We survey farmland with small crews who work from field edges where there is no runway. We need a fixed-wing mapping drone that takes off and lands vertically and flies on its wing in between.

1. Volume: 2,000 aircraft a year.
2. Payload: 350 g, including our camera and positioning logger.
3. Camera: 160 g, 12 V, 5 W. Its lens block is 42 x 42 mm and 33.5 mm deep, under a housing of 60 x 42 x 18.5 mm. It must look straight down in level flight, free of rotor vibration.
4. Logger: 42 x 42 x 6 mm, 30 g, with M3 holes on a 30.5 mm square.
5. Flight time: 0.9 hours on the wing with camera and logger aboard.
6. Take-off mass: at most 2.2 kg with the full payload.
7. Span: at most 1.25 m. Taken apart for transport, no piece may be longer than 550 mm.
8. One person assembles it in the field without tools, and changes propellers and landing gear the same way. No mix-up of parts may leave a rotor turning or pulling the wrong way.
9. It stands, takes off and lands on ground sloping up to 10 degrees.
10. It withstands 3 g in flight and on landing, also when it comes down on one side.
11. Use is in dry weather, 0 to 40 °C, with dust and stubble. The electronics must survive hovering at 40 °C.
12. Power: our chargers serve four-cell high-voltage lithium packs, 15.2 V nominal, with XT60 plugs.
13. Factory cost: at most 600 US dollars, without camera and logger.

## Design

## What the flight asks for

I plan for 1.8 kg with camera and logger, and 1.96 kg with the other 160 g of payload. Three cases size the aircraft:

- **Hover at 1.96 kg:** 19.2 N, or 4.9 N per rotor at the 10 degree lean chosen below.
- **Cruise for 0.9 h:** a 5.5 Ah pack holds 5.5 x 15.2 = 83.6 Wh, so the average draw must stay under 93 W.
- **A 3 g landing on two feet:** 1.96 x 9.81 x 3 = 58 N, or 29 N per foot.

## One set of rotors for both kinds of flight

| Choice | Taken | Rejected, and why |
|---|---|---|
| Lift and cruise | Tailsitter: four fixed rotors, standing nose up | Separate lift rotors and a cruise propeller: about 150 g more, which costs 84/1.8 x 0.15 = 7 W of the 9 W to spare |
| Control | Thrust differences alone | Elevons: two servos, linkages and hinges for a job the rotors already do |
| Wing section | Symmetric, 13% thick | Cambered: upper and lower pylons would need different saddles, so eight shell moulds instead of four |
| Airframe | Moulded foam on carbon tubes | Laid-up carbon skins: too much hand work at 2,000 a year for the cost aim |

Pitch control needs rotors above and below the wing, so each wing carries two pylons. Their propeller axes lie 441 mm apart across the span and 278 mm apart in height. With 229 mm propellers, about 50 mm stays free between upper and lower discs. The pylons run aft into legs, so the landing gear needs no structure of its own.

The wing spans 1,100 mm and has about 0.16 m² with its centre. At 1.8 kg and 17 m/s it needs a lift coefficient of 17.7 / (0.5 x 1.225 x 17² x 0.16) = 0.62.

## Rotors, and how they yaw the aircraft

I take 9 x 6 inch propellers directly on 2212 motors of 980 rpm/V. With a thrust coefficient of 0.10 and a power coefficient of 0.05:

| Per rotor | Needed | Available |
|---|---|---|
| Hover torque, 1.96 kg | 0.09 N m at 7,250 rpm | 0.126 N m continuous (13 A x 0.0097) |
| Full-thrust torque | 0.17 N m at 10,000 rpm | 0.194 N m at 20 A |
| Full thrust on the bearings | 9.3 N | roughly 200 N static across the shaft for a 4 x 9 x 4 mm bearing, and at least a quarter of that along it |

Four rotors lift 4 x 9.3 x cos 10° = 37 N, 1.9 times the full weight.

Reaction torque alone yaws weakly. I therefore lean each motor 10 degrees, square to its arm from the centre line. In hover this adds 4.9 x sin 10° x 0.26 m = 0.22 N m to the 0.09 N m of reaction torque, and costs 1.5% of lift.

## Joints that carry load and current

A carbon joiner, 7.9 mm outside and 6 mm inside, runs through the hull into a 10 x 8 mm spar in each wing. Landing on one wing's two feet bends it most: 58 N x 0.13 m = 7.5 N m over 32 mm³ gives about 235 MPa. Carbon tube of this kind usually stands 600 MPa.

Each wing is held by a sprung bolt at its root. Each pylon has a tongue that drops into a socket round the spar, where another bolt stands 3.2 mm in its window. A 29 N foot load prises the saddle up with 29 x 138 / 68 = 59 N at the bolt, about 3 MPa across its 8 x 2.6 mm tip, where acetal stands about 50 MPa in shear. The saddle bears on the socket and stays 0.8 mm clear of the foam.

Three-pole phase plugs mate as the parts go together. At root and pylon one half of each pair floats, so the pins carry no structural load. The two pylon hands have their plugs on opposite sides of the spar, and propeller threads are handed with the motors. A wrong rotor can't be fitted in the field. Behind the motors and on the board, one hand's pairs are turned round, male for female. If all were alike, a motor or lead of the wrong hand would mate there, and its rotor would pull the wrong way.

## Balance without a tail

The neutral point is estimated at 225 mm above the feet. I aim for a centre of gravity at 233 mm, 8/158 = 5% of the mean chord ahead. The pack lies in the belly, the camera in the nose, and four 8 g steel plates in the nose tip trim the rest by 1 mm each. The other 160 g of payload must sit on the centre of gravity, because only thrust trims the aircraft.

The camera hangs on four hollow silicone dampers of about 2 N/mm: √(8,000/0.165)/2π = 35 Hz, under a third of the rotors' 121 Hz in hover.

## Keeping the boards cool

All four motor bridges share one board in the hull. This saves three boards against one in each pod, and keeps the electronics out of the stubble. The price is three wires per motor through four plug pairs. If 5% of 330 W is lost in hover, 17 W must leave through an aluminium spreader. Air enters by two long belly slots and leaves by three short ones. A chin inlet cools the radio.

## Materials and processes

| Pieces | Material | Process | What it asks of the shape |
|---|---|---|---|
| Hull shells, hatches, wings, covers | Foam (expanded polypropylene, 45 g/l) | Foam moulding | 2° draft, 2 mm trailing edge |
| Pylons, sockets, ribs, root blocks, bulkhead, motor seats, propellers | PA6-GF30 | Injection moulding | Thin walls, 0.7° typical draft |
| Nose, tray, cradle, corner plates | PC-ABS | Injection moulding | 1.5 mm main walls |
| Latch bolts; foot pads | Acetal; TPU | Injection moulding | No gate on a sliding face |
| Deck | Plywood | Laser cutting | Flat |
| Heat spreader, camera mount | Aluminium 5052-H32 | Laser cutting | Flat, deburred |
| Trim weights | Stainless steel 304 | Laser cutting | Flat, tumbled |
| Latch springs | Stainless steel 304 | Spring coiling | Closed ends |
| Spinner nuts | Aluminium 6061-T6 | Turning | Round |
| Pitot mast on its tube | ASA, stainless steel 304 | Moulded round the bent tube | Tube ends in the parting face |
| Two main boards | FR4 | Etched and reflowed | Standard 30.5 mm hole square |

Foam density matters: at 150 g/l the aircraft would gain an estimated 0.3 kg and miss the mass limit. Motors, carbon tubes, plugs, receiver, radio and pack are bought.

## Wires, assembly and service

Phase wires run from the board through root plug, wing channel, pylon plug and hollow strut to a plug behind the motor. A hose joins the pitot tube to the airspeed sensor.

1. Bond the bulkhead into the belly and screw in the tray. Then bond in the deck, which overlaps the tray, and the cradle, root blocks and joiner.
2. Glue on the back, then fit the boards through the hatches. Nothing is soldered in the hull.
3. Build and fit the nose with its weights and camera.
4. Build each spar with rib and socket, bond it into its wing, and close the cover.
5. Weld each pylon's shells, and slide in the motor on its seat.
6. Latch on wings and pylons, spin on propellers, strap in the pack, and balance.

A motor comes out after two screws. The battery hatch is held by magnets. The service hatch is screwed, to keep magnets away from the compass.

## Check against the brief

| Target | Verdict |
|---|---|
| 2,000 a year | Met for moulding: the busiest injection moulds make 4 x 2,000 = 8,000 pieces, about 130 hours' work at a minute each. Assembly time has to be worked out |
| 350 g payload | Partly met: thrust is 1.9 times weight, but the 160 g beyond camera and logger must lie at the centre of gravity and have no mount yet. One must be added there; its room in the hull has to be worked out |
| Camera | Fits, and gets 12 V at up to 1 A for its 5 W. Aim missed: at 17 m/s the symmetric wing flies about 7° nose up (0.62 / 5 per radian), and the fixed camera looks that far ahead of straight down. Its mount and the nose's window must tilt the lens 7° aft; the dampers' posts, whose screw holes are moulded straight, and the room round the housing have to be worked out for it. Vibration to be tested |
| Logger | Met: stands on the 30.5 mm square |
| 0.9 h | To be tested, and missed if a landing reserve is kept: 84 W is an estimate, and 83.6 - 75.6 = 8 Wh leaves only 1.6 min of hover at about 300 W |
| 2.2 kg | Met at an estimated 1.96 kg, if the foam is 45 g/l |
| Span, packed length | Met: 1,100 mm; longest piece, a wing with its hook, about 480 mm |
| No tools, no rotor mix-up | Met: wings and pylons, with their legs, latch by thumb bolts, propellers spin on by hand and foot pads pull out. In the workshop, too, a motor or phase plug of the wrong hand can't mate. The two leads of one hand could still trade places on the board; their rotors would turn correctly but answer each other's commands, so each rotor must be run and checked after such work |
| 10° slope | Standing met in still air: tips at atan(148/233) = 32°; take-off and landing on the slope to be tested |
| 3 g | Joiner and pylon bolts hold by calculation for loads along the legs; side loads are to be tested. In 3 g flight each wing lifts about 24 N some 0.2 m outside its root, which bends the joiner there by 4.8 N m, less than the landing's 7.5; the foam beyond the spar is to be tested. Landing on both upper or both lower feet twists each wing by 29 N x 0.148 m = 4.3 N m; the root's pin and hook, the spar, foam and bonds are to be tested for it |
| Dust, cold, and hover at 40 °C | To be tested. The belly's air slots are open to dust, so the boards must be lacquered, which the model doesn't show yet. At 0 °C the pack gives less, which its new size must cover |
| Pack and plug | Met: four-cell high-voltage pack, 15.2 V nominal, with an XT60 |
| 600 dollars | Not costed; shared pylon moulds, one motor board and no servos serve it. Parts and labour have to be priced before release |

Weak spots, open until the change or check named is done:

- Flight time has no reserve, and falls with the full payload. A flat pack drops the aircraft, so a larger one is needed; its size and the balance have to be worked out within the 2.2 - 1.96 = 0.24 kg left.
- Blade tips pass the struts at an estimated 6 mm, and closer in fast cruise. Their bend must be measured at speed, and the motors moved ahead if they can touch.
- A 10 m/s wind on the broad side can tip the standing aircraft: about 14 N x 0.2 m = 2.8 N m against 17.7 x 0.148 = 2.6 N m. The feet must stand wider, on a 10° slope well over (2.8/17.7 + 0.233 x sin 10°) / cos 10° = 0.20 m out, as the 14 N is a guess. The legs' new line has to be worked out; bolts and wings, which this loads harder, are to be checked again.
- A wing also fits the other side upside down. Its rotors still turn correctly, and the downward winglet shows the error; the manual must have it looked for before take-off.
- The loss of one rotor loses the aircraft. The flight controller must be set to stop the others then, which is to be tried with the aircraft tied down, and the manual must forbid flying over people. The buyer is still to be asked whether that will do.

The model that follows doesn't have the larger pack, the wider feet, the tilted camera or the payload mount yet. Pack, feet, blade clearance, board lacquer, the open load, slope, dust, cold and heat tests and the trial of the response to a lost rotor hold up its release for flight. Camera tilt and payload mount hold up its release for survey work.

design.py (build123d, millimetres) builds the pieces and their assembly, and ends with product, the parts list, where each made piece names the folder of its shop programs. Its other words: bodies: what moves as one, the first standing still; joins: how the copies of a body hold; joints: a tree, each at 0 in the pose drawn; stops: copies that meet at the end of a range; springs: their two ends; cables: drawn only; order: each copy with the way it comes from, and how far; show: about six seconds of the product at work; yearly: how many are made in a year; spec: the ratings, loads, sizes and flows of such a product; drives: what moves each axis; tools: tool points with their payload; balances: it walks, flies, swims or balances. Part 1 of 3:

FILE: design.py
"""M1: a four-rotor tailsitter mapping wing. It stands on its four feet, nose up, and cruises level.

The aircraft's frame: x from the feet to the nose, y to port, z from the wing's chord plane to its back.
The airframe's pieces are built in that frame, a pylon's pieces with y = 0 on its strut.
Hand +1 is the pylon of the upper left and lower right rotors, hand -1 that of the other two.
"""
import math
from functools import cache
from itertools import accumulate

from build123d import *


DRAFT, FOAM_DRAFT, SHUT_DRAFT = 0.7, 2, 4  # the last is for walls along which a mould's halves shut on each other
GATE_ROOM, GATE_FLAT, GATE_NICHE = 1, 0.6, 3  # what is left of a moulding's gate stands free: in the foam, or on a flat
INSIDE_R, ROOT_R = 0.8, 0.4  # inside the mouldings: between two walls, and at the roots of ribs and posts
PLAY, BOND, SNUG = 0.15, 0.1, 0.05  # on each side: sliding, glued between mouldings, and close on a machined part
SCREW_D, SCREW_HEAD, PILOT_D, CLEAR_D, BOSS_D, WELL_D, TUBE_D = 2.2, 4.2, 1.8, 2.5, 4.6, 4.7, 7  # thread-forming screws and their bosses
M3_CLEAR, PEG_D, INSERT_D, INSERT_L, STUD_M3 = 3.4, 2, 4, 6, 6

# ---- Hull. The back is a fair continuation of the shoulders
# x, reach into the wing root, half width, back, belly, fullness, keel's half width, keel's depth, share of the root fairing
HULL = [
    (58.5, 100, 18, 1.6, -1.6, 2, 14, 0, 1), (63, 100, 28, 3.5, -3.5, 2, 18, 2, 1), (72, 100, 42, 7, -6, 2, 25, 8, 1),
    (86, 100, 60, 14, -8.5, 1.8, 30, 16, 1), (100, 100, 71, 21, -10.8, 1.7, 31, 27, 1), (130, 100, 76, 30, -16, 1.7, 33, 33, 1),
    (174, 100, 78, 33, -25, 1.7, 34, 42, 1), (200, 100, 79, 33, -32, 1.8, 34, 31.5, 1), (235, 100, 79, 32, -42, 2, 30, 25, 1),
    (280, 100, 78, 28.5, -48, 2.1, 20, 25, 1), (284, 91, 77.6, 28.2, -48.4, 2.1, 20, 25, 1), (286, 87, 77.4, 28, -48.6, 2.1, 20, 25, 1),
    (290, 81.5, 77, 27.7, -49, 2.1, 20, 25, 0.9), (298, 76, 76, 27.2, -49.7, 2.1, 20, 25, 0.5), (315, 73, 73, 26.2, -51, 2.15, 18, 30, 0),
    (338, 68.5, 68.5, 25, -53, 2.2, 16, 35, 0), (368, 62.5, 62.5, 23, -54, 2.2, 15, 47, 0), (388, 57.5, 57.5, 21, -53, 2.2, 15, 62, 0),
    (407, 52.5, 52.5, 19, -52, 2.2, 15, 63, 0), (435, 45.5, 45.5, 15, -49, 2.3, 12, 45, 0), (462, 38.5, 38.5, 6, -46, 2.4, 8, 30, 0),
    (477, 33, 33, -3, -44, 2.4, 6, 25, 0), (487, 26, 26, -11, -40, 2.3, 5, 20, 0), (494, 17.5, 17.5, -17, -36, 2.2, 4, 15, 0),
    (498, 8.5, 8.5, -22.5, -31.5, 2, 2, 10, 0), (499, 4, 4, -25, -29.5, 2, 1, 10, 0)]
ROOT_Y, FAIRING_X, FAIRING_REACH = 88, 280, 100
DROOP_X, DROOP = 292, 7.5  # ahead of the wing the widest line falls toward the nose; the shells part on it
KEEL_FLANK, KEEL_BLEND, ROOT_BLEND = 1.2, 1.5, 0.009
FACET_X, FACET_Z, FACET_RAKE = 98, -24, 12  # the flat face of the belly's bulge
TAIL_X, TAIL_HALF, TAIL_ROOT, TAIL_R = 58, 22, 77, 32
BACK_END = [(83, 28), (95, 52), (118, 78), (118, 100)]  # where the back shell ends; the thin tail belongs to the belly
SEAM_X, SEAM_Z, SEAM_RAKE, SPIGOT, SPIGOT_Z = 408, -15, 20, 7, -31

# ---- Belly openings
SLOT_X, SLOT_Y, SLOT_L, SLOT_W = 301.5, 17, 29, 5
VENT_X, VENTS = 232, ((-13.5, 13), (0, 22), (13.5, 13))  # y, length
TRAY_SCREW_DX, TRAY_SCREW_Y, CORNER_R, CORNER_Z, CORNER_T = 30.5, 22.5, 9.5, -41, 1.5
CORNER_GATE = (3.3, -1.6)  # on a corner plate's back
NOSE_SCREW, FRAME_SCREW, STATIC_PORT = (383, 23), (355, 19.5), (268, -34)

# ---- Battery: it lies in the belly's bulge, with room to swell and with its leads over the joiner
# The neutral point of wing, winglets and hull is at x = 225. The centre of gravity is trimmed to x = 230 to 233, 3 to 5% of the mean chord ahead of it
BATTERY, BATTERY_X, BATTERY_R, BATTERY_PLAY, BATTERY_SPARE, STRAP_W, STRAP_T = (75, 65, 35), 155.5, 4, 1.5, 2.5, 16, 1.2
CRADLE_Z, CRADLE_RIM, CRADLE_WALL, BATTERY_CEILING = -23.5, -9, 1.5, 18
BATTERY_Z, BATTERY_FRONT = CRADLE_Z + CRADLE_WALL, BATTERY_X + BATTERY[0] / 2
XT60_X, XT60_Y, XT60, XT60_PITCH, SUPPLY_D = 217, 4, (15.6, 8), 7.2, 3.5

# ---- Bays: aft end, front end, half width, floor
DECK_Z, DECK_T, TRAY_Z, TRAY_WALL = -17, 2, -31, 1.5
BATTERY_BAY = (BATTERY_X - BATTERY[0] / 2 - PLAY - CRADLE_WALL, BATTERY_FRONT + BATTERY_SPARE + CRADLE_WALL, BATTERY[1] / 2 + BATTERY_PLAY + CRADLE_WALL, CRADLE_Z)
STRAP_BAY, REAR_BAY, TAIL_BAY = (BATTERY_X - 9.5, BATTERY_X + 9.5, 37, -26), (122, 190, 47, -7), (90, 110, 30, -13)
WIRE_BAY, SIDE_BAY = (165, 292, 59, CRADLE_RIM), (179, 222, 74, -8)
MAIN_BAY, FRONT_BAY, TRAY_BAY = (203, 296, 45, DECK_Z), (288, 380, 44, TRAY_Z), (262, 372, 37, TRAY_Z)
FLANK = (226, 325, 49, 62, -20)  # a pocket on each side saves weight: aft end, front end, inner and outer edge, floor
SUMPS = ((209, 256, 35, -22), (250, 283, 13, -38), (311, 343, 9, -43))  # and so do these, under the deck and the tray
TAIL_DOME = (90, 101, 30, 7)  # and this, in the back shell
AIR_ROOM, AIR_STEP, DUCT = (212, 270, 24, -27), (230, 270, 23, TRAY_Z), (281, 322, 23, -36)  # air from the long slots passes the heat spreader to the three vents
FRAME_BAY, TAB_BAY, HEAD_BAY = (348, 430, 28, -42), (376, 430, 28, -44.2), (360, 430, 28, 3)
RADIO, RADIO_X, SINK, SINK_BASE, SINK_FINS = (22, 34, 7), 380.5, (20, 32, 6), 1.2, 11  # on the bulkhead, in the air from the chin's inlet
AERIAL_X, AERIAL_Y, AERIAL_D, AERIAL_L = 122, 54, 4, 40  # the port aerial lies fore and aft
CROSS_X, CROSS_Y = 135, -44  # the starboard one lies along the span, outside the battery's shadow, so that each covers the other's nulls

# ---- Hatches: one over the battery and its plug, one over the boards
HATCH, HATCH_ROOM, HATCH_R, HATCH_JOINT = (106, 368, 48, 8), (116.5, 361, 36.5, 15), 14, 232
FINGER_ROOM, PLUG_ROOM = (140, 180, 44), (238, 292, 42.5)  # the opening widens beside the battery and beside the phase plugs
BATTERY_DOME, SERVICE_DOME = (128, 186, 26, 23), (241, 295, 27, 24)  # each hatch is hollowed further to save weight
BRIDGE_W, BRIDGE_ARCH, JAW, JAW_SQUEEZE = 22, 3, (3.5, 20, 6), 0.3  # two foam jaws on a bridge stow the mated XT60
XT60_Z = HATCH[3] + XT60[1] / 2
MAGNET_X, MAGNET_Y, MAGNET_D, MAGNET_H = (130, 215), 42.5, 6, 3
POST_X, POST_Y, POST_H, WIDE_WASHER = 306, 31.5, 40, (9, 3.2, 0.8)

# ---- Wing
BEND_Y, LEAD_X, SWEEP, TRAIL_X, TRAIL_SWEEP = 511, 303, 11.1, 98, 0.8
THICK = 0.13  # a symmetric section
TRAIL_EDGE = 2  # blunt enough for the foam to fill
BEND_R, WINGLET_CANT = 30, 81.5
# along the bend and the winglet: leading edge, trailing edge, thickness
WINGLET = [(12, 197, 91, 13.5), (24, 186, 90.5, 12), (36, 170, 90, 10), (46, 155, 89.5, 8.5), (68, 138, 88.5, 6.5), (93, 120, 88, 5)]
SPAR_X, SPAR_D, SPAR_END, JOINER_D, JOINER_HALF = 200, 10, 368, 8, 170
COVER = [(ROOT_Y - 1, 140, 260), (146, 140, 258), (168, 140, 248), (192, 134, 240), (250, 134, 236), (284, 142, 222), (310, 142, 214), (378, 142, 212), (468, 142, 194)]  # y, aft edge, front edge
# Cells under the cover save weight: aft and front end, inner and outer edge; the skin that they leave
CELLS, CELL_SKIN = [(224, 252, 104, 142), (224, 238, 147, 180), (146, 176, 104, 156), (148, 189, 279, 320), (148, 189, 325, 370), (148, 189, 375, 415), (148, 186, 420, 460)], 5
WIRE_D, WIRE_WAY_W, WIRE_WAY_Z = 1.8, 10.4, 5.6  # 20 AWG
LANE_Y, LANE_Z, DROP_Y = 48, -5.5, 40.5  # the phase wires arch down from their plugs and pass under the joiner side by side

# ---- Phase plugs (MR30), latches, sockets and root ribs
PLUG_X = {1: SPAR_X + 13.5, -1: SPAR_X - 13.5}  # the two hands plug in on opposite sides of the spar, so they can't be swapped
PLUG_W, PLUG_T, PLUG_PITCH, PLUG_Z, FEMALE_L, MALE_L, PLUG_NOSE, CUP = 12, 5.2, 3.5, 9, 6, 9, 5, 2
# Of each pair one half is glued on a ledge. The other, in the pylon or the root block, is held by its waist and floats, so that the pins carry no load
WAIST_Z, FEMALE_WAIST_Z, WAIST_H, WAIST_DEEP, PLUG_FLOAT, LEDGE, LEDGE_T = 5.6, 2.2, 2, 0.8, 0.25, 0.9, 1.5
END_FLOAT = 0.4  # a root block's socket follows the wing through the 0.3 of play in its latch
TONGUE_X, TONGUE_L, TONGUE_Y, TONGUE_T, TONGUE_Z, TONGUE_LAND = 162.5, 29, 0.9, 5.6, -7.1, 1.4
WINDOW_Z, TONGUE_WALL, SILL_T, SILL_BEVEL = 6, 2, 0.8, 0.3
SPIKE_X, SPIKE_D, SPIKE_Z = 226, 5, 1.5  # the pylon's second dowel
BOLT_W, BOLT_SHOULDER, BOLT_T, BOLT_NOSE, BOLT_TRAVEL, THUMB_L, GUIDE_L = 8, 11, 4, 8, 5, 4.5, 4
PYLON_BOLT, WING_BOLT = (3.3, 38.4, 9.5), (230.4, 16, 13)  # its tip, length, and the height of its thumb post
# A pylon's bolt stands 3.2 in its tongue. Its square tip lies over a square sill, where no pull can push it back, and it enters with the pylon up to 0.35 high
# The wedge behind the tip only takes up the play: it can run on by 1.2, which is 0.3 in height
TIP_L, TIP_T, WEDGE, TAKE_UP = 2, 2.6, 15, 1.2
PYLON_BOLT_BEVEL, WING_BOLT_BEVEL = 0.7, 0.4  # round the tip, where the tongue's ramp first meets it
SPRING_D, SPRING_WIRE, SPRING_COILS, SPRING_FITTED, SPRING_FREE = 3.8, 0.4, 12, 12, 18.5
SOCKET_X, SOCKET_W, SOCKET_NECK, EAR_W, EAR_Y, EAR_Z, COLLAR_Y = (145.5, 231), 16.4, 9.4, 14.6, 55.6, 3.8, 20
BEARER_Y, BEARER_T = 25, 1.4  # two ribs across the socket, on which the saddle is drawn down
BLOCK_X, BLOCK_W, BLOCK_Z, PIN_X, PIN_D, HOOK_X = (166, 260.5), 16, 4.2, 171, 3.5, (224.2, 230, 233.5)
BARB_Y = -BLOCK_W / 2 - BOLT_W / 2 - PLAY
RIB_X, RIB_T, RIB_Z, SLEEVE_L, SLEEVE_WALL = (166, 238), 3, 5, 16, 1.6

# ---- Pylon, drawn standing on the upper side of the wing
PYLON_Y, PYLON_WALL = 218, 1.2
SADDLE_X, SADDLE_L, SADDLE_W, SADDLE_R, SADDLE_RIM, SADDLE_SINK = 183, 120, 56, 25, 1.8, 0.4
SADDLE_RELIEF = 0.8  # the foam stays this far under the saddle, which bears on the socket alone
# The strut's nose stands back from the blades' tips, which flatten and come aft in fast cruise
# z, trailing edge, leading edge, half thickness, fullness, how far the row follows the wing's curve
STRUT = [(-2, 128, 238, 23, 3.4, 0), (9.5, 129, 237, 22, 3.4, 1), (13, 134, 233, 19, 3.2, 1), (17, 145, 227, 13, 2.7, 0.8),
         (23, 153, 220, 9, 2.3, 0.4), (32, 156, 216, 7.6, 2.1, 0), (70, 156, 214, 7.3, 2.1, 0), (108, 155, 210, 7, 2.1, 0),
         (119, 152, 209, 7, 2.1, 0), (127, 144, 208, 7, 2.1, 0), (133, 131, 207, 6.5, 2.1, 0), (140, 124, 205, 6, 2.1, 0)]
# x, half width, side toward the wing, far side, fullness
LEG = [(1.5, 8, 139, 157, 2.6), (80, 8, 134, 159, 2.6), (140, 8.2, 130, 160, 2.6), (154, 9, 129, 160.5, 2.6), (164, 12.5, 127.5, 160.5, 2.4),
       (174, 16.5, 126, 160.5, 2.1), (190, 17.5, 125.5, 160.5, 2), (222, 17.5, 125.5, 160.5, 2)]
FOOT_Z, FOOT, FOOT_NECK, FOOT_BARB, FOOT_SCREW_X = 148, (1.5, 11, 13), (6, 8), 0.6, 20
# The port shell's lip laps inside the other shell's wall, along leg, strut and saddle. It is the shear joint of an ultrasonic weld
LIP_T, LIP_H, WELD = 0.8, 1.3, 0.2  # WELD: the interference, which melts
POD_GRIP, FOOT_GRIP, PYLON_PILOT = 1.8, 3.3, 6.8
PEGS = ((168, 45), (100, 146))  # they enter before the lip, and locate the shells under the horn
SADDLE_RIBS, SADDLE_RIB_Z = (150, 159, 167, 175, SPIKE_X), 30

# ---- Motor (2212) and its seat
SEAT_X, SEAT_Z, CANT = 215, 143, 10
SEAT_D, SEAT_BORE, SEAT_T, SEAT_HOLE, SKIRT_X, SKIRT_WALL, SKIRT_DRAFT = 32.5, 6, 2.5, 3.6, 198, 1.6, 1
POD_SCREW_X, POD_SCREW_DZ, SEAT_FLAT, SEAT_BLOCK = 204, 8, 11, (6.6, 4.4)
POD_PLUG = (184, 7)  # where the motor's own plug lies, behind the seat and inboard
MOTOR_D, BASE_H, BELL_Z, BELL_H, STATOR_D, STATOR_Z, STATOR_H = 27, 4.5, 5.5, 16, 22, 6.5, 12
MOTOR_HOLES = ((8, 0), (-8, 0), (0, 9.5), (0, -9.5))  # M3, in pairs 16 and 19 apart as on all 22 mm motors
LEAD_U, LEAD_PITCH, SHAFT_D, STUD_D, STUD_PITCH, STUD_L = -12.4, 2.2, 4, 5, 0.8, 10
BEARING_D, BEARING_H, BEARING_Z, BELL_BOSS_D = 9, 4, (2, 14.5), 13.5

# ---- Propeller, 9 x 6 inch: radius, width, thickness, how far its middle leads
PROP_R, PROP_PITCH = 114.3, 152.4
BLADE = [(4.5, 9, 3.8, 0), (12, 9, 3.6, 0), (20, 14, 3.3, 1), (32, 21, 3, 2.5), (46, 23, 2.6, 3), (65, 21, 2.2, 2.5), (85, 17, 1.8, 1.5),
         (104, 11, 1.4, 0.5), (112, 8, 1.3, 0), (PROP_R, 5, 1.2, 0)]
BLADE_ROOT, BLADE_CAMBER, BLADE_RAKE = 15, 0.03, 3.5
BLADE_EDGE = 0.8  # the trailing edge is as thick as the melt needs
HUB_D, HUB_H, HUB_Z = 15, 8, 23
SPINNER_D, SPINNER_H, SPINNER_TIP, SPINNER_TAPPED, SPINNER_DRILLED = 10, 14, 2.2, 11.5, 13.5
# The hub is moulded round the spinner's shank, which seats on the motor's shoulder: a knurl takes the torque, and a groove locks it lengthwise
SHANK_D, SHANK_L, SHANK_EDGE, GROOVE_D, GROOVE_W = 7.5, HUB_H + 0.2, 0.2, 6.7, 2
ROTORS = {"upper left": (1, 0, 128), "lower right": (1, 180, 138), "upper right": (-1, 0, 46), "lower left": (-1, 180, 46)}  # hand, roll of its pylon, blade angle

# ---- Nose and camera
NOSE_WALL, CHIN_X, FLAT_Z, RAMP_X, RAMP_Z = 1.5, 409, -40, 440, -47
NOSE_HOLES = (((CHIN_X + 1, 0, -54.5), (-1, 0, 0), 9, 7), ((447, -44, -28), (0, 1, 0), 3, 7))  # cooling inlet and a vent: start, way, diameter, depth
NOSE_BOSSES = ((481, 0, -17), (453.5, 30, -10), (453.5, -30, -10))  # x, y, the height at which the two shells' bosses meet
CAMERA_X, CAMERA_W, CAMERA_R, CAMERA_Z, CAMERA_H, LENS_PITCH, LENS_D = 448.5, 42, 4, -56, 32, 22, 12.5
HOUSING_AFT, HOUSING_H, LUG, LUG_H = 18, 18.5, (-5, 24.5), 6  # the camera's processor and storage lie over its lens block, inside the nose
MOUNT_T, MOUNT_DX, MOUNT_Y, MOUNT_BAR, CAMERA_SCREW_DEPTH = 1.5, 15.5, 26.5, 4, 5
CAMERA_HOLES = [(x, side * y) for x, y in (LUG, (-CAMERA_W / 2 - 5, 15)) for side in (1, -1)]
# Hollow dampers of about 2 N/mm each carry the camera at 35 Hz, a third of the rotors' speed in hover
GROMMET_D, GROMMET_NECK, GROMMET_BULB, GROMMET_WALL, GROMMET_SQUEEZE = 9, 6, 4.25, 0.7, 0.3
DAMPER_SLEEVE, NOSE_PILOT, DAMPER_PILOT = (3, 2.4, 2 * GROMMET_BULB + MOUNT_T), 8.8, 6.3
CAMERA_TOP = CAMERA_Z + CAMERA_H
# Trim weights of 8 g in the nose's tip, each worth 1 mm of the centre of gravity. The stack is made up on the balance; there is room for nine, with longer screws
TRIM_X, TRIM_HALF, TRIM_TIP, TRIM_Z, TRIM_T, TRIM_COUNT, TRIM_SCREW, TRIM_PILOT = (472, 479, 489), 25, 12, -31, 1.5, 4, (478, 14), 7.6
FRAME_Z, FRAME_T, BULKHEAD_X, BULKHEAD_W, BULKHEAD_TOP, BULKHEAD_GAP = -42, 2, 392, 72, 5, 40
RADIO_Z = FRAME_Z + FRAME_T

# ---- Pitot mast
MAST_X, MAST_FOOT, PITOT_Z, PITOT_D, PITOT_R, PITOT_REACH = 384, 8, 51, 2, 4, 8
PITOT_FOOT, PITOT_WALL, MAST_GATE = -3, 0.25, MAST_X - 4.2
MAST = [(MAST_FOOT, 7.5, 3), (30, 7.2, 3), (50, 6.8, 2.9), (55, 6, 2.7), (57.5, 4.2, 2), (58.5, 2, 1)]  # z, half chord, half thickness

# ---- Tray and boards
TRAY, TRAY_BOSS_D, TRAY_BOSS_Z, AIRSPEED_X, AIRSPEED = (264, 368, 27), 8, -24, 356, (18, 24, 9)
BOARD_T, BOARD_HOLES, ESC_X, FC_X = 1.6, 30.5, 247.5, 323  # M3 on the standard 30.5 mm square; each board's own x runs aft
ESC_OUTLINE, FC_OUTLINE, SPREADER, SPREADER_T = (-43, 42, 32.5), (-37, 23, 23), (-40, 22, 24), 1.5  # its two ends, half width
CLINCH_D, CLINCH_L, PAD_T = 4.2, 3, 2  # the board bears on four clinched standoffs and squeezes the gap pad by a quarter
CHANNEL_X, PHASE_Y, PIN_HOLE, INLET = {-1: -1.75, 1: -28.75}, 28.75, 1.8, (33.25, 26)
SOFT_MOUNT_H, STANDOFF_H, PPK, GNSS = 8, 8, (42, 42, 6), (42, 42, 8)
ESC_Z = DECK_Z + DECK_T + CLINCH_L
ESC_PLUG_Z = ESC_Z + BOARD_T + FEMALE_L
FC_Z = TRAY_BOSS_Z + SOFT_MOUNT_H
PPK_Z = FC_Z + BOARD_T + STANDOFF_H
GNSS_Z, POST_TOP = PPK_Z + PPK[2], TRAY_BOSS_Z + POST_H
FC_LAMP, PIPE_D, PIPE_L = (-33, 8.5), 4, 35  # the status lamp shines through the service hatch
PIPE_PLACE = (FC_X - FC_LAMP[0], -FC_LAMP[1], FC_Z + BOARD_T + 2.5)
# Where the cables meet the boards, in each board's own frame
FC_SOCKETS = {"esc": (19, 0), "radio": (FC_OUTLINE[0] + 4, 0), "gnss": (-5.2, 19), "camera": (6.3, 19), "ppk": (-5.2, -19), "airspeed": (5.8, -19)}
ESC_SOCKET, SOCKET_DEPTH, SOCKET_Z, SOCKET_PITCH = (27, 0), 3, 2.2, 1.25

CUT = Mode.SUBTRACT
FOOTED = (Align.CENTER, Align.CENTER, Align.MIN)


# ================================================================ Sections and outer bodies
def tan(degrees):
    return math.tan(math.radians(degrees))


def level(z):
    """A sketch plane at a height, drawn in x and y."""
    return Plane.XY.offset(z)


def side_plane(y):
    """A sketch plane across the span, drawn in x and z; a negative amount extrudes to port."""
    return Plane.XZ.offset(-y)


def area(x0, x1, y0, y1, radius=0.0, mode=Mode.ADD):
    """A rectangle between its edges, in the open sketch."""
    with Locations(((x0 + x1) / 2, (y0 + y1) / 2)):
        if radius:
            RectangleRounded(abs(x1 - x0), abs(y1 - y0), radius, mode=mode)
        else:
            Rectangle(abs(x1 - x0), abs(y1 - y0), mode=mode)


def both_sides(x, y):
    return [(x, y), (x, -y)]


def faired(rows, count):
    """Rows at even steps, on smooth curves along the given ones that never overshoot them."""
    steps = [math.hypot(b[0] - a[0], max(abs(v - u) for u, v in zip(a[1:4], b[1:4]))) for a, b in zip(rows, rows[1:])]
    rates = [[(v - u) / h for u, v in zip(a, b)] for a, b, h in zip(rows, rows[1:], steps)]
    slopes = [rates[0], *([2 * p * q / (p + q) if p * q > 0 else 0 for p, q in zip(a, b)] for a, b in zip(rates, rates[1:])), rates[-1]]
    starts, out = [0, *accumulate(steps)], []
    for i in range(count):
        s = starts[-1] * i / (count - 1)
        k = max(j for j in range(len(steps)) if starts[j] <= s)
        t, h = (s - starts[k]) / steps[k], steps[k]
        out.append([(1 + 2 * t) * (1 - t) ** 2 * a + t * (1 - t) ** 2 * h * p + t * t * (3 - 2 * t) * b + t * t * (t - 1) * h * q
                    for a, b, p, q in zip(rows[k], rows[k + 1], slopes[k], slopes[k + 1])])
    for _ in range(3):
        out[1:-1] = [[(u + 2 * v + w) / 4 for u, v, w in zip(*three)] for three in zip(out, out[1:], out[2:])]
    return out


def inset(rows, wall, columns):
    """The rows of the room inside a wall; columns says which sizes grow (+1) and which shrink (-1)."""
    out = [list(row) for row in rows]
    for k, row in enumerate(out):
        a, b = rows[max(k - 2, 0)], rows[min(k + 2, len(rows) - 1)]
        for i, way in columns.items():
            row[i] += way * wall * min(math.hypot(1, (b[i] - a[i]) / (b[0] - a[0])), 2.5)
    return out


def loop(points, side=1):
    """A smooth closed outline through the points of an oval. It starts away from the side that is kept, so that this side is one face."""
    start = len(points) // (2 if side > 0 else 10)
    return Wire([Edge.make_spline([Vector(p) for p in points[start:] + points[:start]], periodic=True, parameters=list(range(len(points) + 1)))])


def between_curves(one, other):
    """The outline between two smooth curves that run the same way."""
    curves = [Edge.make_spline([Vector(p) for p in points], parameters=list(range(len(points)))) for points in (one, other[::-1])]
    return Wire([curves[0], Edge.make_line(one[-1], other[-1]), curves[1], Edge.make_line(other[0], one[0])])


def oval(fullness, count=28):
    """Points round a unit superellipse, from its +v side."""
    turns = [2 * math.pi * k / count for k in range(count)]
    radii = [(abs(math.sin(t)) ** fullness + abs(math.cos(t)) ** fullness) ** (1 / fullness) for t in turns]
    return [(math.sin(t) / r, math.cos(t) / r) for t, r in zip(turns, radii)]


def soft_max(a, b, blend):
    return max(a, b) + max(3 * blend - abs(a - b), 0) ** 3 / (54 * blend ** 2)


def half_thickness(along, thickness, edge=TRAIL_EDGE):
    """A four-digit NACA section with a blunt trailing edge; along runs from 0 at the leading edge to 1."""
    shape = 5 * (0.2969 * math.sqrt(along) - 0.126 * along - 0.3516 * along ** 2 + 0.2843 * along ** 3 - 0.1036 * along ** 4)
    return shape * (thickness - 0.3 * edge) + along * edge / 2


def aerofoil(plane, lead, trail, thickness, edge=TRAIL_EDGE, camber=0.0, slope=0.0):
    """A section in a plane; slope shears it about its middle, so that a blade leaves its mould."""
    stations = [(k / 12) ** 2 for k in range(13)]
    rise = lambda s: (lead - trail) * (4 * camber * s * (1 - s) + slope * (0.5 - s))
    points = [plane.from_local_coords((lead + (trail - lead) * s, rise(s) + side * half_thickness(s, thickness, edge)))
              for side, run in ((1, stations[::-1]), (-1, stations[1:])) for s in run]
    return Wire([Edge.make_spline(points, parameters=list(range(len(points)))), Edge.make_line(points[-1], points[0])])


def wing_row(y):
    lead, trail = LEAD_X - y * tan(SWEEP), TRAIL_X - y * tan(TRAIL_SWEEP)
    return lead, trail, THICK * (lead - trail)


def wing_top(x, y):
    lead, trail, thickness = wing_row(y)
    return half_thickness((lead - x) / (lead - trail), thickness)


def winglet_rows():
    """The plane of each section through the bend and the winglet, with its row."""
    for s, *row in faired([(0, *wing_row(BEND_Y)), *WINGLET], 24):
        cant = min(s / BEND_R, math.radians(WINGLET_CANT))
        run, cos, sin = s - cant * BEND_R, math.cos(cant), math.sin(cant)
        yield Plane((0, BEND_Y + BEND_R * sin + run * cos, BEND_R * (1 - cos) + run * sin), (1, 0, 0), (0, -cos, -sin)), row


@cache
def wing_body():
    """The port wing's outer body: a straight panel that turns up into its winglet."""
    sections = [aerofoil(plane, *row) for plane, row in winglet_rows()]
    return Solid.make_loft([aerofoil(side_plane(ROOT_Y), *wing_row(ROOT_Y)), sections[0]], ruled=True).fuse(Solid.make_loft(sections))


def hull_section(x, reach, half, back, belly, fullness, keel_half, keel_depth, share):
    """A superellipse that runs out into the wing's root on each side, with a flat keel under it."""
    fade = lambda y, width: math.sqrt(max(1 - (y / width) ** 12, 0))
    mid = -soft_max(x - DROOP_X, 0, 2) * tan(DROOP)
    root = share * wing_top(min(max(x, TRAIL_X), FAIRING_X), ROOT_Y) / fade(ROOT_Y, FAIRING_REACH)
    points = []
    for u, v in oval(max(fullness, 2), 80):
        y, high = u * reach, back - mid if v > 0 else mid - belly
        skirt = root * fade(y, reach)
        body = soft_max(1 - abs(y / min(half, reach)) ** fullness, 0, ROOT_BLEND * skirt + 1e-9)
        rise = (skirt ** fullness + max(high ** fullness - skirt ** fullness, 0) * body) ** (1 / fullness)
        keel = mid + keel_depth - KEEL_FLANK * soft_max(abs(y) - keel_half, 0, KEEL_BLEND)
        points.append((x, y, mid + rise if v > 0 else mid - soft_max(rise, keel, min(KEEL_BLEND, high / 12))))
    return points


@cache
def hull(side, start, end, wall=0.0):
    """The hull's outer body between two stations, or the room inside a wall, for the pieces above (1) or below (-1) the parting."""
    rows = inset(faired(HULL, 130), wall, {1: -1, 2: -1, 3: -1, 4: 1, 7: -1})
    return Solid.make_loft([loop(hull_section(*row), side) for row in rows if start <= row[0] <= end])


SEAM = Plane((SEAM_X, 0, SEAM_Z), (0, 1, 0), (1, 0, -tan(SEAM_RAKE)))


@cache
def fuselage_body(side):
    """The foam hull between its wing roots, from the tail to the spigot that the nose slides on."""
    with BuildPart() as spigot:
        add(hull(side, 375, 440, NOSE_WALL + 2 * PLAY))
        split(bisect_by=SEAM.offset(SPIGOT), keep=Keep.BOTTOM)
        split(bisect_by=SEAM, keep=Keep.TOP)
        split(bisect_by=level(SPIGOT_Z), keep=Keep.TOP)
    with BuildPart() as body:
        with BuildSketch(level(-80)) as plan:
            port = [(TAIL_X, TAIL_HALF), (wing_row(TAIL_ROOT)[1], TAIL_ROOT), (wing_row(ROOT_Y)[1], ROOT_Y), (450, ROOT_Y)]
            Polygon(*[(x, -y) for x, y in port], *port[::-1], align=None)
            fillet(plan.vertices().filter_by(lambda v: abs(v.Y) < ROOT_Y - 1), TAIL_R)
        extrude(amount=160)
        add(hull(side, 0, 430), mode=Mode.INTERSECT)
        split(bisect_by=SEAM, keep=Keep.BOTTOM)
        add(spigot.part)
    return body.part


def below_parting():
    """All that lies under the joint between belly and back."""
    with BuildPart() as room:
        with BuildSketch(side_plane(150)):
            Polygon((0, 0), (0, -120), (560, -120), (560, (DROOP_X - 560) * tan(DROOP)), (DROOP_X, 0), align=None)
        extrude(amount=300)
    return room.part


def below_flat(wall=0.0):
    """What the camera's flat and the step of the chin take from the nose."""
    with BuildPart() as room:
        with BuildSketch(side_plane(70)):
            with BuildLine():
                step = (CHIN_X - wall, RAMP_Z + wall)
                Polyline(step, (CHIN_X - wall - 3, -80), (520, -80), (520, FLAT_Z + wall), (RAMP_X, FLAT_Z + wall))
                TangentArc((RAMP_X, FLAT_Z + wall), step, tangent=(-1, 0))
            make_face()
        extrude(amount=140)
    return room.part


@cache
def nose_body(side, wall=0.0):
    return hull(side, 375, 500 - 2 * wall, wall).cut(below_flat(wall))


def below_seat(above=0.0, draft=0.0):
    """All that lies under a saddle's seat, which follows the wing's curve; raised by above, and rising to port by draft."""
    with BuildPart() as room:
        with BuildSketch(side_plane(-40)):
            with BuildLine():
                xs = [SADDLE_X + (SADDLE_L / 2 + 6) * k / 5 for k in range(-5, 6)]
                curve = Spline(*[(x, seat_z(x) + above - 40 * tan(draft)) for x in xs])
                Polyline(curve @ 1, (xs[-1], -20), (xs[0], -20), curve @ 0)
            make_face()
        extrude(amount=80 * math.hypot(1, tan(draft)), dir=(0, 1, tan(draft)))
    return room.part


def seat_z(x):
    return wing_top(x, PYLON_Y) - SADDLE_SINK


@cache
def strut(wall=0.0):
    """The streamlined strut, which flares into its saddle below and into its leg above."""
    sections = []
    for z, x0, x1, half, fullness, follow in inset(faired(STRUT, 56), wall, {1: 1, 2: -1, 3: -1}):
        places = [((x0 + x1 + u * (x1 - x0)) / 2, v * half) for u, v in oval(fullness)]
        sections.append(loop([(x, y, z + follow * (seat_z(x) - seat_z(SADDLE_X))) for x, y in places]))
    return Solid.make_loft(sections)


@cache
def leg(wall=0.0):
    """The motor pod and the leg that runs aft from it."""
    rows = inset(faired([(LEG[0][0] + wall, *LEG[0][1:]), *LEG[1:-1], (LEG[-1][0] + wall, *LEG[-1][1:])], 48), wall, {1: -1, 2: 1, 3: -1})
    return Solid.make_loft([loop([(x, v * half, (z0 + z1 + u * (z1 - z0)) / 2) for u, v in oval(fullness)]) for x, half, z0, z1, fullness in rows])


@cache
def pylon_room(wall, floor):
    """The inside of a pylon, rounded where the strut's flare meets the saddle and where the leg ends."""
    radius = PYLON_WALL / 2 + PYLON_WALL - wall
    with BuildPart() as in_leg:
        add(leg(wall))
        fillet(in_leg.faces().sort_by(Axis.X)[0].edges(), radius)
    with BuildPart() as room:
        add(strut(wall))
        add(below_seat(floor, DRAFT), mode=CUT)
        fillet(room.edges(Select.NEW), radius)
        add(in_leg.part)
    return room.part


@cache
def inside_lip(floor=PYLON_WALL + LIP_T):
    """A drafted prism across the span: all that lies inside the seam's lip, which stops short of the foot pad and the motor seat."""
    struts, legs = [], []
    for y in (-5, 30):
        wall = PYLON_WALL + LIP_T + y * tan(DRAFT)
        rows = inset(faired(STRUT, 56), wall, {1: 1, 2: -1})
        struts.append(between_curves(*([(row[k], y, row[0] + row[5] * (seat_z(row[k]) - seat_z(SADDLE_X))) for row in rows] for k in (1, 2))))
        rows = inset(faired(LEG, 48), wall, {2: 1, 3: -1})
        legs.append(between_curves(*([(row[0], y, row[k]) for row in rows] for k in (2, 3))))
    with BuildPart() as prism:
        add(Solid.make_loft(struts, ruled=True))
        add(below_seat(floor, DRAFT), mode=CUT)
        add(Solid.make_loft(legs, ruled=True))
        with BuildSketch(side_plane(-5)):
            area(0, FOOT_SCREW_X / 4, LEG[0][2] - 2, LEG[0][3] + 2)
            area(SKIRT_X - 2, SEAT_X + 12, LEG[-1][2], LEG[-1][3] + 2)
        extrude(amount=-35)
    return prism.part


def motor_plane(hand):
    """A motor's seat, its x axis outboard. It leans square to its arm from the centre line, so that side thrust adds to reaction torque."""
    axis = (Vector(1, 0, 0) + Vector(0, hand * SEAT_Z, -PYLON_Y).normalized() * tan(CANT)).normalized()
    return Plane((SEAT_X, 0, SEAT_Z), Vector(0, hand, 0) - axis * axis.Y * hand, axis)


def blade_rows():
    """Each section's plane, leading edge, trailing edge, thickness and slope. The tip curves forward, clear of the strut, but no edge rises above the hub."""
    for r, width, thickness, lead in faired(BLADE, 36):
        slope = 1 / (2 * math.pi * r / PROP_PITCH + 6 * (BLADE_ROOT / (r + BLADE_ROOT)) ** 2)
        raked = HUB_H / 2 + BLADE_RAKE * (r / PROP_R) ** 2
        middle = raked - soft_max(raked + width * slope / 2 + 0.9 - HUB_H, 0, 0.5)
        yield Plane((r, 0, middle), (0, 1, 0), (1, 0, 0)), lead + width / 2, lead - width / 2, thickness, slope


def mast_body():
    return Solid.make_loft([loop([(MAST_X + u * chord, v * half, z) for u, v in oval(2.3)]) for z, chord, half in faired(MAST, 40)])


# ================================================================ Fuselage
def well(x0, x1, y0, y1, floor, way=-1, radius=3, draft=FOAM_DRAFT):
    """A drafted pocket in the foam, from the open side (way -1: from above) to its floor."""
    with BuildSketch(level(floor), mode=Mode.PRIVATE) as plan:
        area(x0, x1, y0, y1, radius)
    return Solid.extrude_taper(plan.sketch.face(), (0, 0, -way * 45), -draft)


def bay(size, way=-1, radius=6, draft=FOAM_DRAFT):
    x0, x1, half, floor = size
    return well(x0, x1, -half, half, floor, way, radius, draft)


def root_pockets(way):
    """Room for the root blocks, the joiner and the aerials, above (1) or below (-1) the joint."""
    with BuildPart() as room:
        with BuildSketch(level(-way)):
            for side in (1, -1):
                area(BLOCK_X[0] - PLAY, BLOCK_X[1] + PLAY, side * (ROOT_Y - BLOCK_W - PLAY), side * (ROOT_Y + 2))
                area(BLOCK_X[0] - GATE_ROOM, BLOCK_X[0], side * (ROOT_Y - BLOCK_W / 2 - GATE_NICHE), side * (ROOT_Y - BLOCK_W / 2 + GATE_NICHE))
                area(SIDE_BAY[1] - 4, HOOK_X[2] + 2, side * (WIRE_BAY[2] - 1), side * ROOT_Y)
        extrude(amount=way * (BLOCK_Z + 1))
        for y0, y1, wall in ((-ROOT_Y - 3, BLOCK_W - ROOT_Y, SLEEVE_WALL), (-ROOT_Y, ROOT_Y, 0), (ROOT_Y - BLOCK_W, ROOT_Y + 3, SLEEVE_WALL)):
            with BuildSketch(side_plane(y1)):
                with Locations((SPAR_X, 0)):
                    Circle(JOINER_D / 2 + wall + PLAY)
            extrude(amount=y1 - y0)
        with BuildSketch(level(-way)):
            half = AERIAL_D / 2 + BOND
            area(AERIAL_X - 1, SIDE_BAY[0] + 6, AERIAL_Y - half, AERIAL_Y + half)
            area(CROSS_X - half, CROSS_X + half, CROSS_Y - AERIAL_L - 0.5, -BATTERY[1] / 2)
        extrude(amount=way * (AERIAL_D / 2 + 1))
    return room.part


def bulkhead_slot(z0, z1):
    with BuildPart() as room:
        with BuildSketch(level(z0)):
            area(BULKHEAD_X - BOND, BULKHEAD_X + FRAME_T + BOND, -BULKHEAD_W / 2 - PLAY, BULKHEAD_W / 2 + PLAY)
        extrude(amount=z1 - z0)
    return room.part


def tray_screws():
    return [(SLOT_X + way * TRAY_SCREW_DX, side * TRAY_SCREW_Y) for way, side in ((1, 1), (-1, 1), (-1, -1), (1, -1))]


def corner_outline(gap=0.0):
    """A quarter round about its screw, in the first quadrant."""
    with BuildSketch(mode=Mode.PRIVATE) as quarter:
        with Locations((-0.38 * CORNER_R, -0.38 * CORNER_R)):
            Circle(CORNER_R - gap)
            area(gap, CORNER_R, gap, CORNER_R, mode=Mode.INTERSECT)
        fillet(quarter.vertices(), 1.2 - gap)
    return quarter.sketch


def belly_openings():
    """Slots, vents, screw holes and corner pockets, all moulded from the outside."""
    with BuildPart() as room:
        with BuildSketch(level(-70)):
            with Locations(*both_sides(SLOT_X, SLOT_Y)):
                SlotOverall(SLOT_L, SLOT_W)
            for y, length in VENTS:
                with Locations((VENT_X, y)):
                    SlotOverall(length, SLOT_W)
            with Locations(*both_sides(*NOSE_SCREW), *both_sides(*FRAME_SCREW)):
                Circle(WELL_D / 2)
            with Locations(STATIC_PORT):
                Circle(WELL_D / 2 - 0.3)
            with Locations(*tray_screws()):
                Circle(BOSS_D / 2 + 2 * PLAY)
        extrude(amount=50)
        with BuildSketch(level(CORNER_Z)):
            for k, place in enumerate(tray_screws()):
                add(Pos(*place) * Rot(0, 0, 90 * k) * corner_outline())
        extrude(amount=-25)
        with BuildSketch(level(CORNER_Z)):  # hidden by the plates
            with Locations(*[Pos(*place) * Rot(0, 0, 90 * k) * Pos(*CORNER_GATE) for k, place in enumerate(tray_screws())]):
                Circle(GATE_NICHE / 2)
        extrude(amount=GATE_ROOM)
    return room.part


def belly_pockets():
    with BuildPart() as room:
        for size in (BATTERY_BAY, REAR_BAY, TAIL_BAY, WIRE_BAY, SIDE_BAY, MAIN_BAY, FRONT_BAY, TRAY_BAY, AIR_ROOM, *SUMPS):
            add(bay(size))
        for size in (STRAP_BAY, DUCT):
            add(bay(size, radius=3))
        for size in (AIR_STEP, FRAME_BAY, TAB_BAY):
            add(bay(size, radius=3, draft=SHUT_DRAFT))
        for side in (1, -1):
            add(well(*FLANK[:2], side * FLANK[2], side * FLANK[3], FLANK[4]))
        add(bay((BATTERY_BAY[0] - 1.5 * GATE_ROOM, BATTERY_BAY[0] + 3, GATE_NICHE + 1, CRADLE_RIM - GATE_NICHE), radius=1))
        add(root_pockets(-1))
        add(bulkhead_slot(FRAME_Z + 4, 0))
    return room.part


def tail_room(gap=0.0, draft=FOAM_DRAFT):
    with BuildPart() as room:
        with BuildSketch(level(-1)):
            edge = [(x + gap, y) for x, y in BACK_END]
            Polygon(*[(x, -y) for x, y in edge[::-1]], *edge, (0, edge[-1][1]), (0, -edge[-1][1]), align=None)
        extrude(amount=25, dir=(-tan(draft), 0, 1))
    return room.part


def make_belly_shell():
    with BuildPart() as shell:
        add(fuselage_body(-1))
        split(bisect_by=Plane((FACET_X, 0, FACET_Z), (0, 1, 0), (tan(FACET_RAKE), 0, 1)), keep=Keep.TOP)
        add(below_parting() + tail_room(), mode=Mode.INTERSECT)
        add(belly_pockets(), mode=CUT)
        add(belly_openings(), mode=CUT)
    return shell.part


def hatch_room(gap=0.0):
    x0, x1, half, ledge = HATCH
    return bay((x0 + gap, x1 - gap, half - gap, ledge), radius=HATCH_R - gap)


def magnet_places():
    return [place for x in MAGNET_X for place in both_sides(x, MAGNET_Y)]


def back_pockets():
    """Room over the joiner, the speed controller, the root plugs' wires and the nose's cables, moulded from below"""
    with BuildPart() as room:
        for size in (HEAD_BAY, (XT60_X - BRIDGE_W, XT60_X + BRIDGE_W, ESC_OUTLINE[2] + 1, BRIDGE_ARCH)):
            add(bay(size, way=1, radius=3, draft=SHUT_DRAFT))
        add(bay(TAIL_DOME, way=1, radius=3))
        for side in (1, -1):
            add(well(*SIDE_BAY[:2], side * (HATCH[2] + 4), side * SIDE_BAY[2], 3, way=1))
            add(well(BLOCK_X[0], WIRE_BAY[1], side * (HATCH[2] + 5), side * (SIDE_BAY[2] - 7), 11, way=1))
        add(root_pockets(1))
        add(bulkhead_slot(-25, BULKHEAD_TOP + 1))
    return room.part


def back_openings():
    """The hatches' ledge and openings, the latches' finger wells and the mast's socket, moulded from above"""
    aft, front, half, _ = HATCH_ROOM
    with BuildPart() as room:
        add(hatch_room())
        for size in ((aft, XT60_X - BRIDGE_W / 2 - 1, half), (XT60_X + BRIDGE_W / 2 + 1, front, half), FINGER_ROOM, PLUG_ROOM):
            add(bay((*size, -10), radius=4))
        with BuildSketch(level(HATCH[3])):
            with Locations(*magnet_places()):
                Circle(MAGNET_D / 2 + BOND)
        extrude(amount=-MAGNET_H)
        with BuildSketch(level(BLOCK_Z - 1)):
            for side in (1, -1):
                area(WING_BOLT[0] + WING_BOLT[1] - 14, BLOCK_X[1] - 4, side * (ROOT_Y - BLOCK_W + 2), side * (ROOT_Y + 6), 3)
        extrude(amount=30, taper=-FOAM_DRAFT)
        with BuildSketch(level(MAST_FOOT)):
            with Locations((MAST_X, 0)):
                RectangleRounded(2 * (MAST[0][1] + BOND), 2 * (MAST[0][2] + BOND), 2)
        extrude(amount=25)
        with BuildSketch(level(MAST_FOOT)):
            with Locations((MAST_X, 0)):
                Circle(PITOT_D + 0.5)
        extrude(amount=-8)
        with BuildSketch(level(MAST_FOOT)):
            area(MAST_GATE - GATE_NICHE / 2, MAST_X, -PITOT_D, PITOT_D)
        extrude(amount=-GATE_ROOM)
    return room.part


def make_back_shell():
    with BuildPart() as shell:
        add(fuselage_body(1))
        add(below_parting() + tail_room(PLAY), mode=CUT)
        add(back_pockets(), mode=CUT)
        add(back_openings(), mode=CUT)
        with BuildSketch(level(HATCH[3])):  # the jaws
            for way in (1, -1):
                grip = XT60_X + way * (XT60[0] / 2 - JAW_SQUEEZE)
                area(grip, grip + way * JAW[0], XT60_Y - JAW[1] + 6, XT60_Y + 6, 1)
        extrude(amount=JAW[2], taper=1)
    return shell.part


def hatch_blank(x0, x1):
    """A length of the back that lies on the ledge, still solid over the battery and the boards."""
    with BuildPart() as blank:
        add(hull(1, 0, 430))
        add(hatch_room(2 * PLAY), mode=Mode.INTERSECT)
        add(bay((x0, x1, 2 * HATCH[2], HATCH[3] - 1)), mode=Mode.INTERSECT)
    return blank.part


def make_battery_hatch():
    """Four magnets hold it"""
    with BuildPart() as hatch:
        add(hatch_blank(HATCH[0] - 10, HATCH_JOINT - 1.1))
        for size in ((*HATCH_ROOM[:3], BATTERY_CEILING), BATTERY_DOME):
            add(bay(size, way=1, radius=4), mode=CUT)
        with BuildSketch(level(HATCH[3])):
            with Locations(*magnet_places()):
                Circle(MAGNET_D / 2 + BOND)
        extrude(amount=MAGNET_H, mode=CUT)
        with BuildSketch(level(BATTERY_CEILING + 6)):  # finger grips
            for side in (1, -1):
                area(HATCH_JOINT - 40, HATCH_JOINT - 16, side * 12, side * 24, 5)
        extrude(amount=20, taper=-8, mode=CUT)
    return hatch.part


def post_wells():
    with BuildPart() as room:
        with BuildSketch(level(POST_TOP)):
            with Locations(*both_sides(POST_X, POST_Y)):
                Circle(WIDE_WASHER[0] / 2 + 2 * PLAY)
        extrude(amount=20, taper=-FOAM_DRAFT)
    return room.part


def make_service_hatch():
    """Screwed to two posts, so that no magnet lies near the compass"""
    with BuildPart() as room:
        for size in (HATCH_ROOM, (*PLUG_ROOM, BATTERY_CEILING), SERVICE_DOME):
            add(bay(size, way=1, radius=4))
        with BuildSketch(level(HATCH_ROOM[3])):  # a pad under each washer
            with Locations(*both_sides(POST_X, POST_Y)):
                Circle(WIDE_WASHER[0] - 1)
        extrude(amount=-20, taper=FOAM_DRAFT, mode=CUT)
    with BuildPart() as hatch:
        add(hatch_blank(HATCH_JOINT + 1.1, HATCH[1] + 10))
        add(room.part, mode=CUT)
        add(post_wells(), mode=CUT)
        with BuildSketch(level(POST_TOP)):
            with Locations(*both_sides(POST_X, POST_Y)):
                Circle(M3_CLEAR)
        extrude(amount=-10, taper=-FOAM_DRAFT, mode=CUT)
        with Locations(PIPE_PLACE):
            Cylinder(PIPE_D / 2 + BOND, 2 * PIPE_L, align=FOOTED, mode=CUT)
    return hatch.part


def board_holes(x=0.0):
    return [(x + way * BOARD_HOLES / 2, side * BOARD_HOLES / 2) for way in (1, -1) for side in (1, -1)]


def deck_outline():
    with BuildSketch() as deck:
        area(MAIN_BAY[0] + 1, MAIN_BAY[1] - 1, -MAIN_BAY[2] + 1, MAIN_BAY[2] - 1, 6)
        area(ESC_X - 10, ESC_X + 10, -19, 19, 3, mode=CUT)  # air reaches the heat spreader
        area(ESC_X - 32, ESC_X - 5, -9, 9, 3, mode=CUT)
        area(ESC_X + 22, ESC_X + 37, -19, 19, 3, mode=CUT)
        with Locations(*board_holes(ESC_X)):  # the screws' tips
            Circle(M3_CLEAR / 2, mode=CUT)
    return deck.sketch


def make_deck():
    with BuildPart() as deck:
        extrude(deck_outline(), amount=DECK_T)
    return deck.part


def plate_outline(x0, x1, half, hole):
    with BuildSketch() as plate:
        area(x0, x1, -half, half, 3)
        with Locations(*board_holes()):
            Circle(hole / 2, mode=CUT)
    return plate.sketch


def make_heat_spreader():
    """Bonded on the deck under the speed controller, in the air that leaves by the three vents"""
    with BuildPart() as plate:
        extrude(plate_outline(*SPREADER, CLINCH_D), amount=SPREADER_T)
    return plate.part


def make_thermal_pad():
    with BuildPart() as pad:
        with BuildSketch():  # a strip under each row of FETs
            add(plate_outline(*SPREADER, 7))
            area(SPREADER[0] + 5, SPREADER[1] - 5, -8, 8, 3, mode=CUT)
        extrude(amount=PAD_T)
    return pad.part


def board_sockets():
    """The four MR30 on the speed controller, in its own frame and in the order of the rotors."""
    return [(CHANNEL_X[hand], -side * PHASE_Y) for hand, side in zip(HANDS, SPANS)]


def make_speed_controller():
    with BuildPart() as board:
        extrude(plate_outline(*ESC_OUTLINE, 3.2), amount=BOARD_T)
        with BuildSketch():  # the supply's pigtail and the sockets' pins are soldered through it
            with Locations(INLET):
                with GridLocations(XT60_PITCH, 0, 2, 1):
                    Circle(1.5)
            with Locations(*board_sockets()):
                with GridLocations(PLUG_PITCH, 0, 3, 1):
                    Circle(PIN_HOLE / 2)
        extrude(amount=BOARD_T, mode=CUT)
    return board.part

def make_flight_controller():
    with BuildPart() as board:
        extrude(plate_outline(*FC_OUTLINE, 3.2), amount=BOARD_T)
    return board.part


def cradle_room(wall=CRADLE_WALL):
    """The inside of the cradle, and the notches through which the strap passes under it."""
    x0, x1, half, floor = BATTERY_BAY
    with BuildPart() as room:
        add(bay((x0 + wall, x1 - wall, half - wall, floor + wall), radius=6 - wall))
        fillet(room.faces().sort_by(Axis.Z)[0].edges(), INSIDE_R)
        for side in (1, -1):
            add(well(BATTERY_X - STRAP_W / 2 - 1, BATTERY_X + STRAP_W / 2 + 1, side * BATTERY[1] / 2, side * 55, floor, radius=INSIDE_R, draft=SHUT_DRAFT))
    return room.part


def make_cradle():
    """A tub that lines the foam; in hover the battery stands on its rear wall"""
    x0, x1, half, floor = BATTERY_BAY
    with BuildPart() as cradle:
        with BuildSketch(level(floor)):
            area(x0 + BOND, x1 - BOND, BOND - half, half - BOND, 6 - BOND)
        extrude(amount=CRADLE_RIM - floor, taper=-FOAM_DRAFT)
        fillet(cradle.faces().sort_by(Axis.Z)[0].edges(), INSIDE_R + CRADLE_WALL)
        add(cradle_room(), mode=CUT)
        with BuildSketch(level(floor)):
            for way in (1, -1):
                area(BATTERY_X + way * 13, BATTERY_X + way * 29, -22, 22, 4)
        extrude(amount=CRADLE_WALL, taper=-FOAM_DRAFT, mode=CUT)
    return cradle.part


def insert_places():
    return [*board_holes(FC_X), *both_sides(POST_X, POST_Y)]


def make_tray():
    """Lies on the foam and carries the flight controller, the airspeed sensor and the hatch's posts; its lower bosses pass through the belly"""
    x0, x1, half = TRAY
    with BuildPart() as tray:
        with BuildSketch(level(TRAY_Z)):
            area(x0, x1, -half, half, 4)
            area(POST_X - 6, POST_X + 6, -POST_Y - 4.5, POST_Y + 4.5, 3)
            area(SLOT_X - 24, SLOT_X, -19, 19, 3, mode=CUT)  # air from the long slots
            area(FC_X - 9, FC_X + 9, -17, 17, 3, mode=CUT)
        extrude(amount=TRAY_WALL)
        with BuildSketch(level(TRAY_Z + TRAY_WALL)):
            with Locations(*insert_places()):
                Circle(TRAY_BOSS_D / 2)
        extrude(amount=TRAY_BOSS_Z - TRAY_Z - TRAY_WALL, taper=DRAFT)
        with BuildSketch(level(TRAY_BOSS_Z)):
            with Locations(*insert_places()):
                Circle(INSERT_D / 2 + 0.01)
        extrude(amount=TRAY_Z - TRAY_BOSS_Z, taper=0.55, mode=CUT)
        for places, foot in ((tray_screws(), CORNER_Z), (both_sides(*FRAME_SCREW), FRAME_Z + FRAME_T)):
            with BuildSketch(level(TRAY_Z)):
                with Locations(*places):
                    Circle(BOSS_D / 2 + PLAY)
            extrude(amount=foot - TRAY_Z, taper=DRAFT)
            with BuildSketch(level(foot)):
                with Locations(*places):
                    Circle(PILOT_D / 2)
            extrude(amount=TRAY_Z + 0.4 - foot, taper=0.55, mode=CUT)
    return tray.part


def make_corner_plate():
    """Its screw clamps it on a boss of the tray, and the belly's foam lies between the two."""
    with BuildPart() as plate:
        extrude(corner_outline(PLAY), amount=CORNER_T, dir=(0, 0, -1), taper=FOAM_DRAFT)
        with BuildSketch():
            Circle(CLEAR_D / 2)
        extrude(amount=-CORNER_T, mode=CUT)
    return plate.part


def make_bulkhead():
    """Bonded into both foam shells; the nose's tabs and the tray are screwed to its floor, which carries the radio"""
    half = FRAME_BAY[2] - 0.5
    with BuildPart() as frame:
        with BuildSketch(level(FRAME_Z)):
            area(FRAME_BAY[0] + 1, BULKHEAD_X + FRAME_T, -half, half, 2)
            area(BULKHEAD_X - 4, BULKHEAD_X + FRAME_T, -half, half)
            area(FRAME_BAY[0] + 8, RADIO_X - RADIO[0] / 2 - 1, -13, 13, 4, mode=CUT)
            with Locations(*both_sides(*FRAME_SCREW)):
                Circle(CLEAR_D / 2, mode=CUT)
        extrude(amount=FRAME_T)
        with BuildSketch(level(FRAME_Z + FRAME_T)):
            area(BULKHEAD_X, BULKHEAD_X + FRAME_T, -half, half)
        extrude(amount=8, taper=0.55)
        with BuildSketch(level(FRAME_Z + 4)):  # two cheeks; cables and air pass between them
            for side in (1, -1):
                area(BULKHEAD_X, BULKHEAD_X + FRAME_T, side * BULKHEAD_GAP / 2, side * BULKHEAD_W / 2)
        extrude(amount=BULKHEAD_TOP - FRAME_Z - 4, taper=0.55)
        with BuildSketch(level(FRAME_Z + FRAME_T)):
            with Locations(*both_sides(*NOSE_SCREW)):
                Circle(BOSS_D / 2 + PLAY)
        extrude(amount=7, taper=DRAFT)
        with BuildSketch(level(FRAME_Z)):
            with Locations(*both_sides(*NOSE_SCREW)):
                Circle(PILOT_D / 2)
        extrude(amount=FRAME_T + 7, mode=CUT)
    return frame.part


def pitot_rod(bore=0.0):
    with BuildPart() as tube:
        with BuildLine(Plane.XZ):
            FilletPolyline((MAST_X, PITOT_FOOT), (MAST_X, PITOT_Z), (MAST_X + PITOT_REACH, PITOT_Z), radius=PITOT_R)
        with BuildSketch(level(PITOT_FOOT)):
            with Locations((MAST_X, 0)):
                Circle(PITOT_D / 2)
                if bore:
                    Circle(bore / 2, mode=CUT)
        sweep()
    return tube.part


def make_pitot_tube():
    return pitot_rod(PITOT_D - 2 * PITOT_WALL)


def make_pitot_mast():
    """Moulded round the pitot tube"""
    with BuildPart() as mast:
        add(mast_body())
        add(pitot_rod(), mode=CUT)
    return mast.part


# ================================================================ Nose
def mount_places():
    return [place for way in (1, -1) for place in both_sides(CAMERA_X + way * MOUNT_DX, MOUNT_Y)]


def nose_openings():
    """The camera's window and the three screw wells, moulded from the outside."""
    with BuildPart() as room:
        with BuildSketch(level(-60)):
            with Locations((CAMERA_X, 0)):
                RectangleRounded(CAMERA_W + 2, CAMERA_W + 2, CAMERA_R + 1)
        extrude(amount=60 + FLAT_Z + NOSE_WALL + 1)
        for x, y, z in NOSE_BOSSES:
            with BuildSketch(level(z - NOSE_WALL)):
                with Locations((x, y)):
                    Circle(WELL_D / 2 - 0.1)
            extrude(amount=-40, taper=-0.5)
            with Locations((x, y, z - NOSE_WALL)):
                Cylinder(CLEAR_D / 2, NOSE_WALL + 0.5, align=FOOTED)
    return room.part


def nose_posts():
    """The screw wells' tubes, the posts for the camera's dampers and the trim weights, and the roots of the two tabs"""
    with BuildPart() as posts:
        for x, y, z in NOSE_BOSSES:
            with BuildSketch(level(z)):
                with Locations((x, y)):
                    Circle(TUBE_D / 2)
            extrude(amount=-40, taper=-0.5)
        with BuildSketch(level(CAMERA_TOP - GROMMET_BULB)):
            with Locations(*mount_places()):
                Circle(GROMMET_NECK / 2 + 0.25)
        extrude(amount=-25, taper=-DRAFT)
        with BuildSketch(level(TRIM_Z)):
            with Locations(*both_sides(*TRIM_SCREW)):
                Circle(BOSS_D / 2 + PLAY)
        extrude(amount=-15, taper=-DRAFT)
        with BuildSketch(level(FRAME_Z)):
            for x, y in both_sides(*NOSE_SCREW):
                area(BULKHEAD_X - 4, BULKHEAD_X + 8.5, y - 4.2, y + 4.2)
        extrude(amount=-25, taper=-DRAFT)
    return posts.part
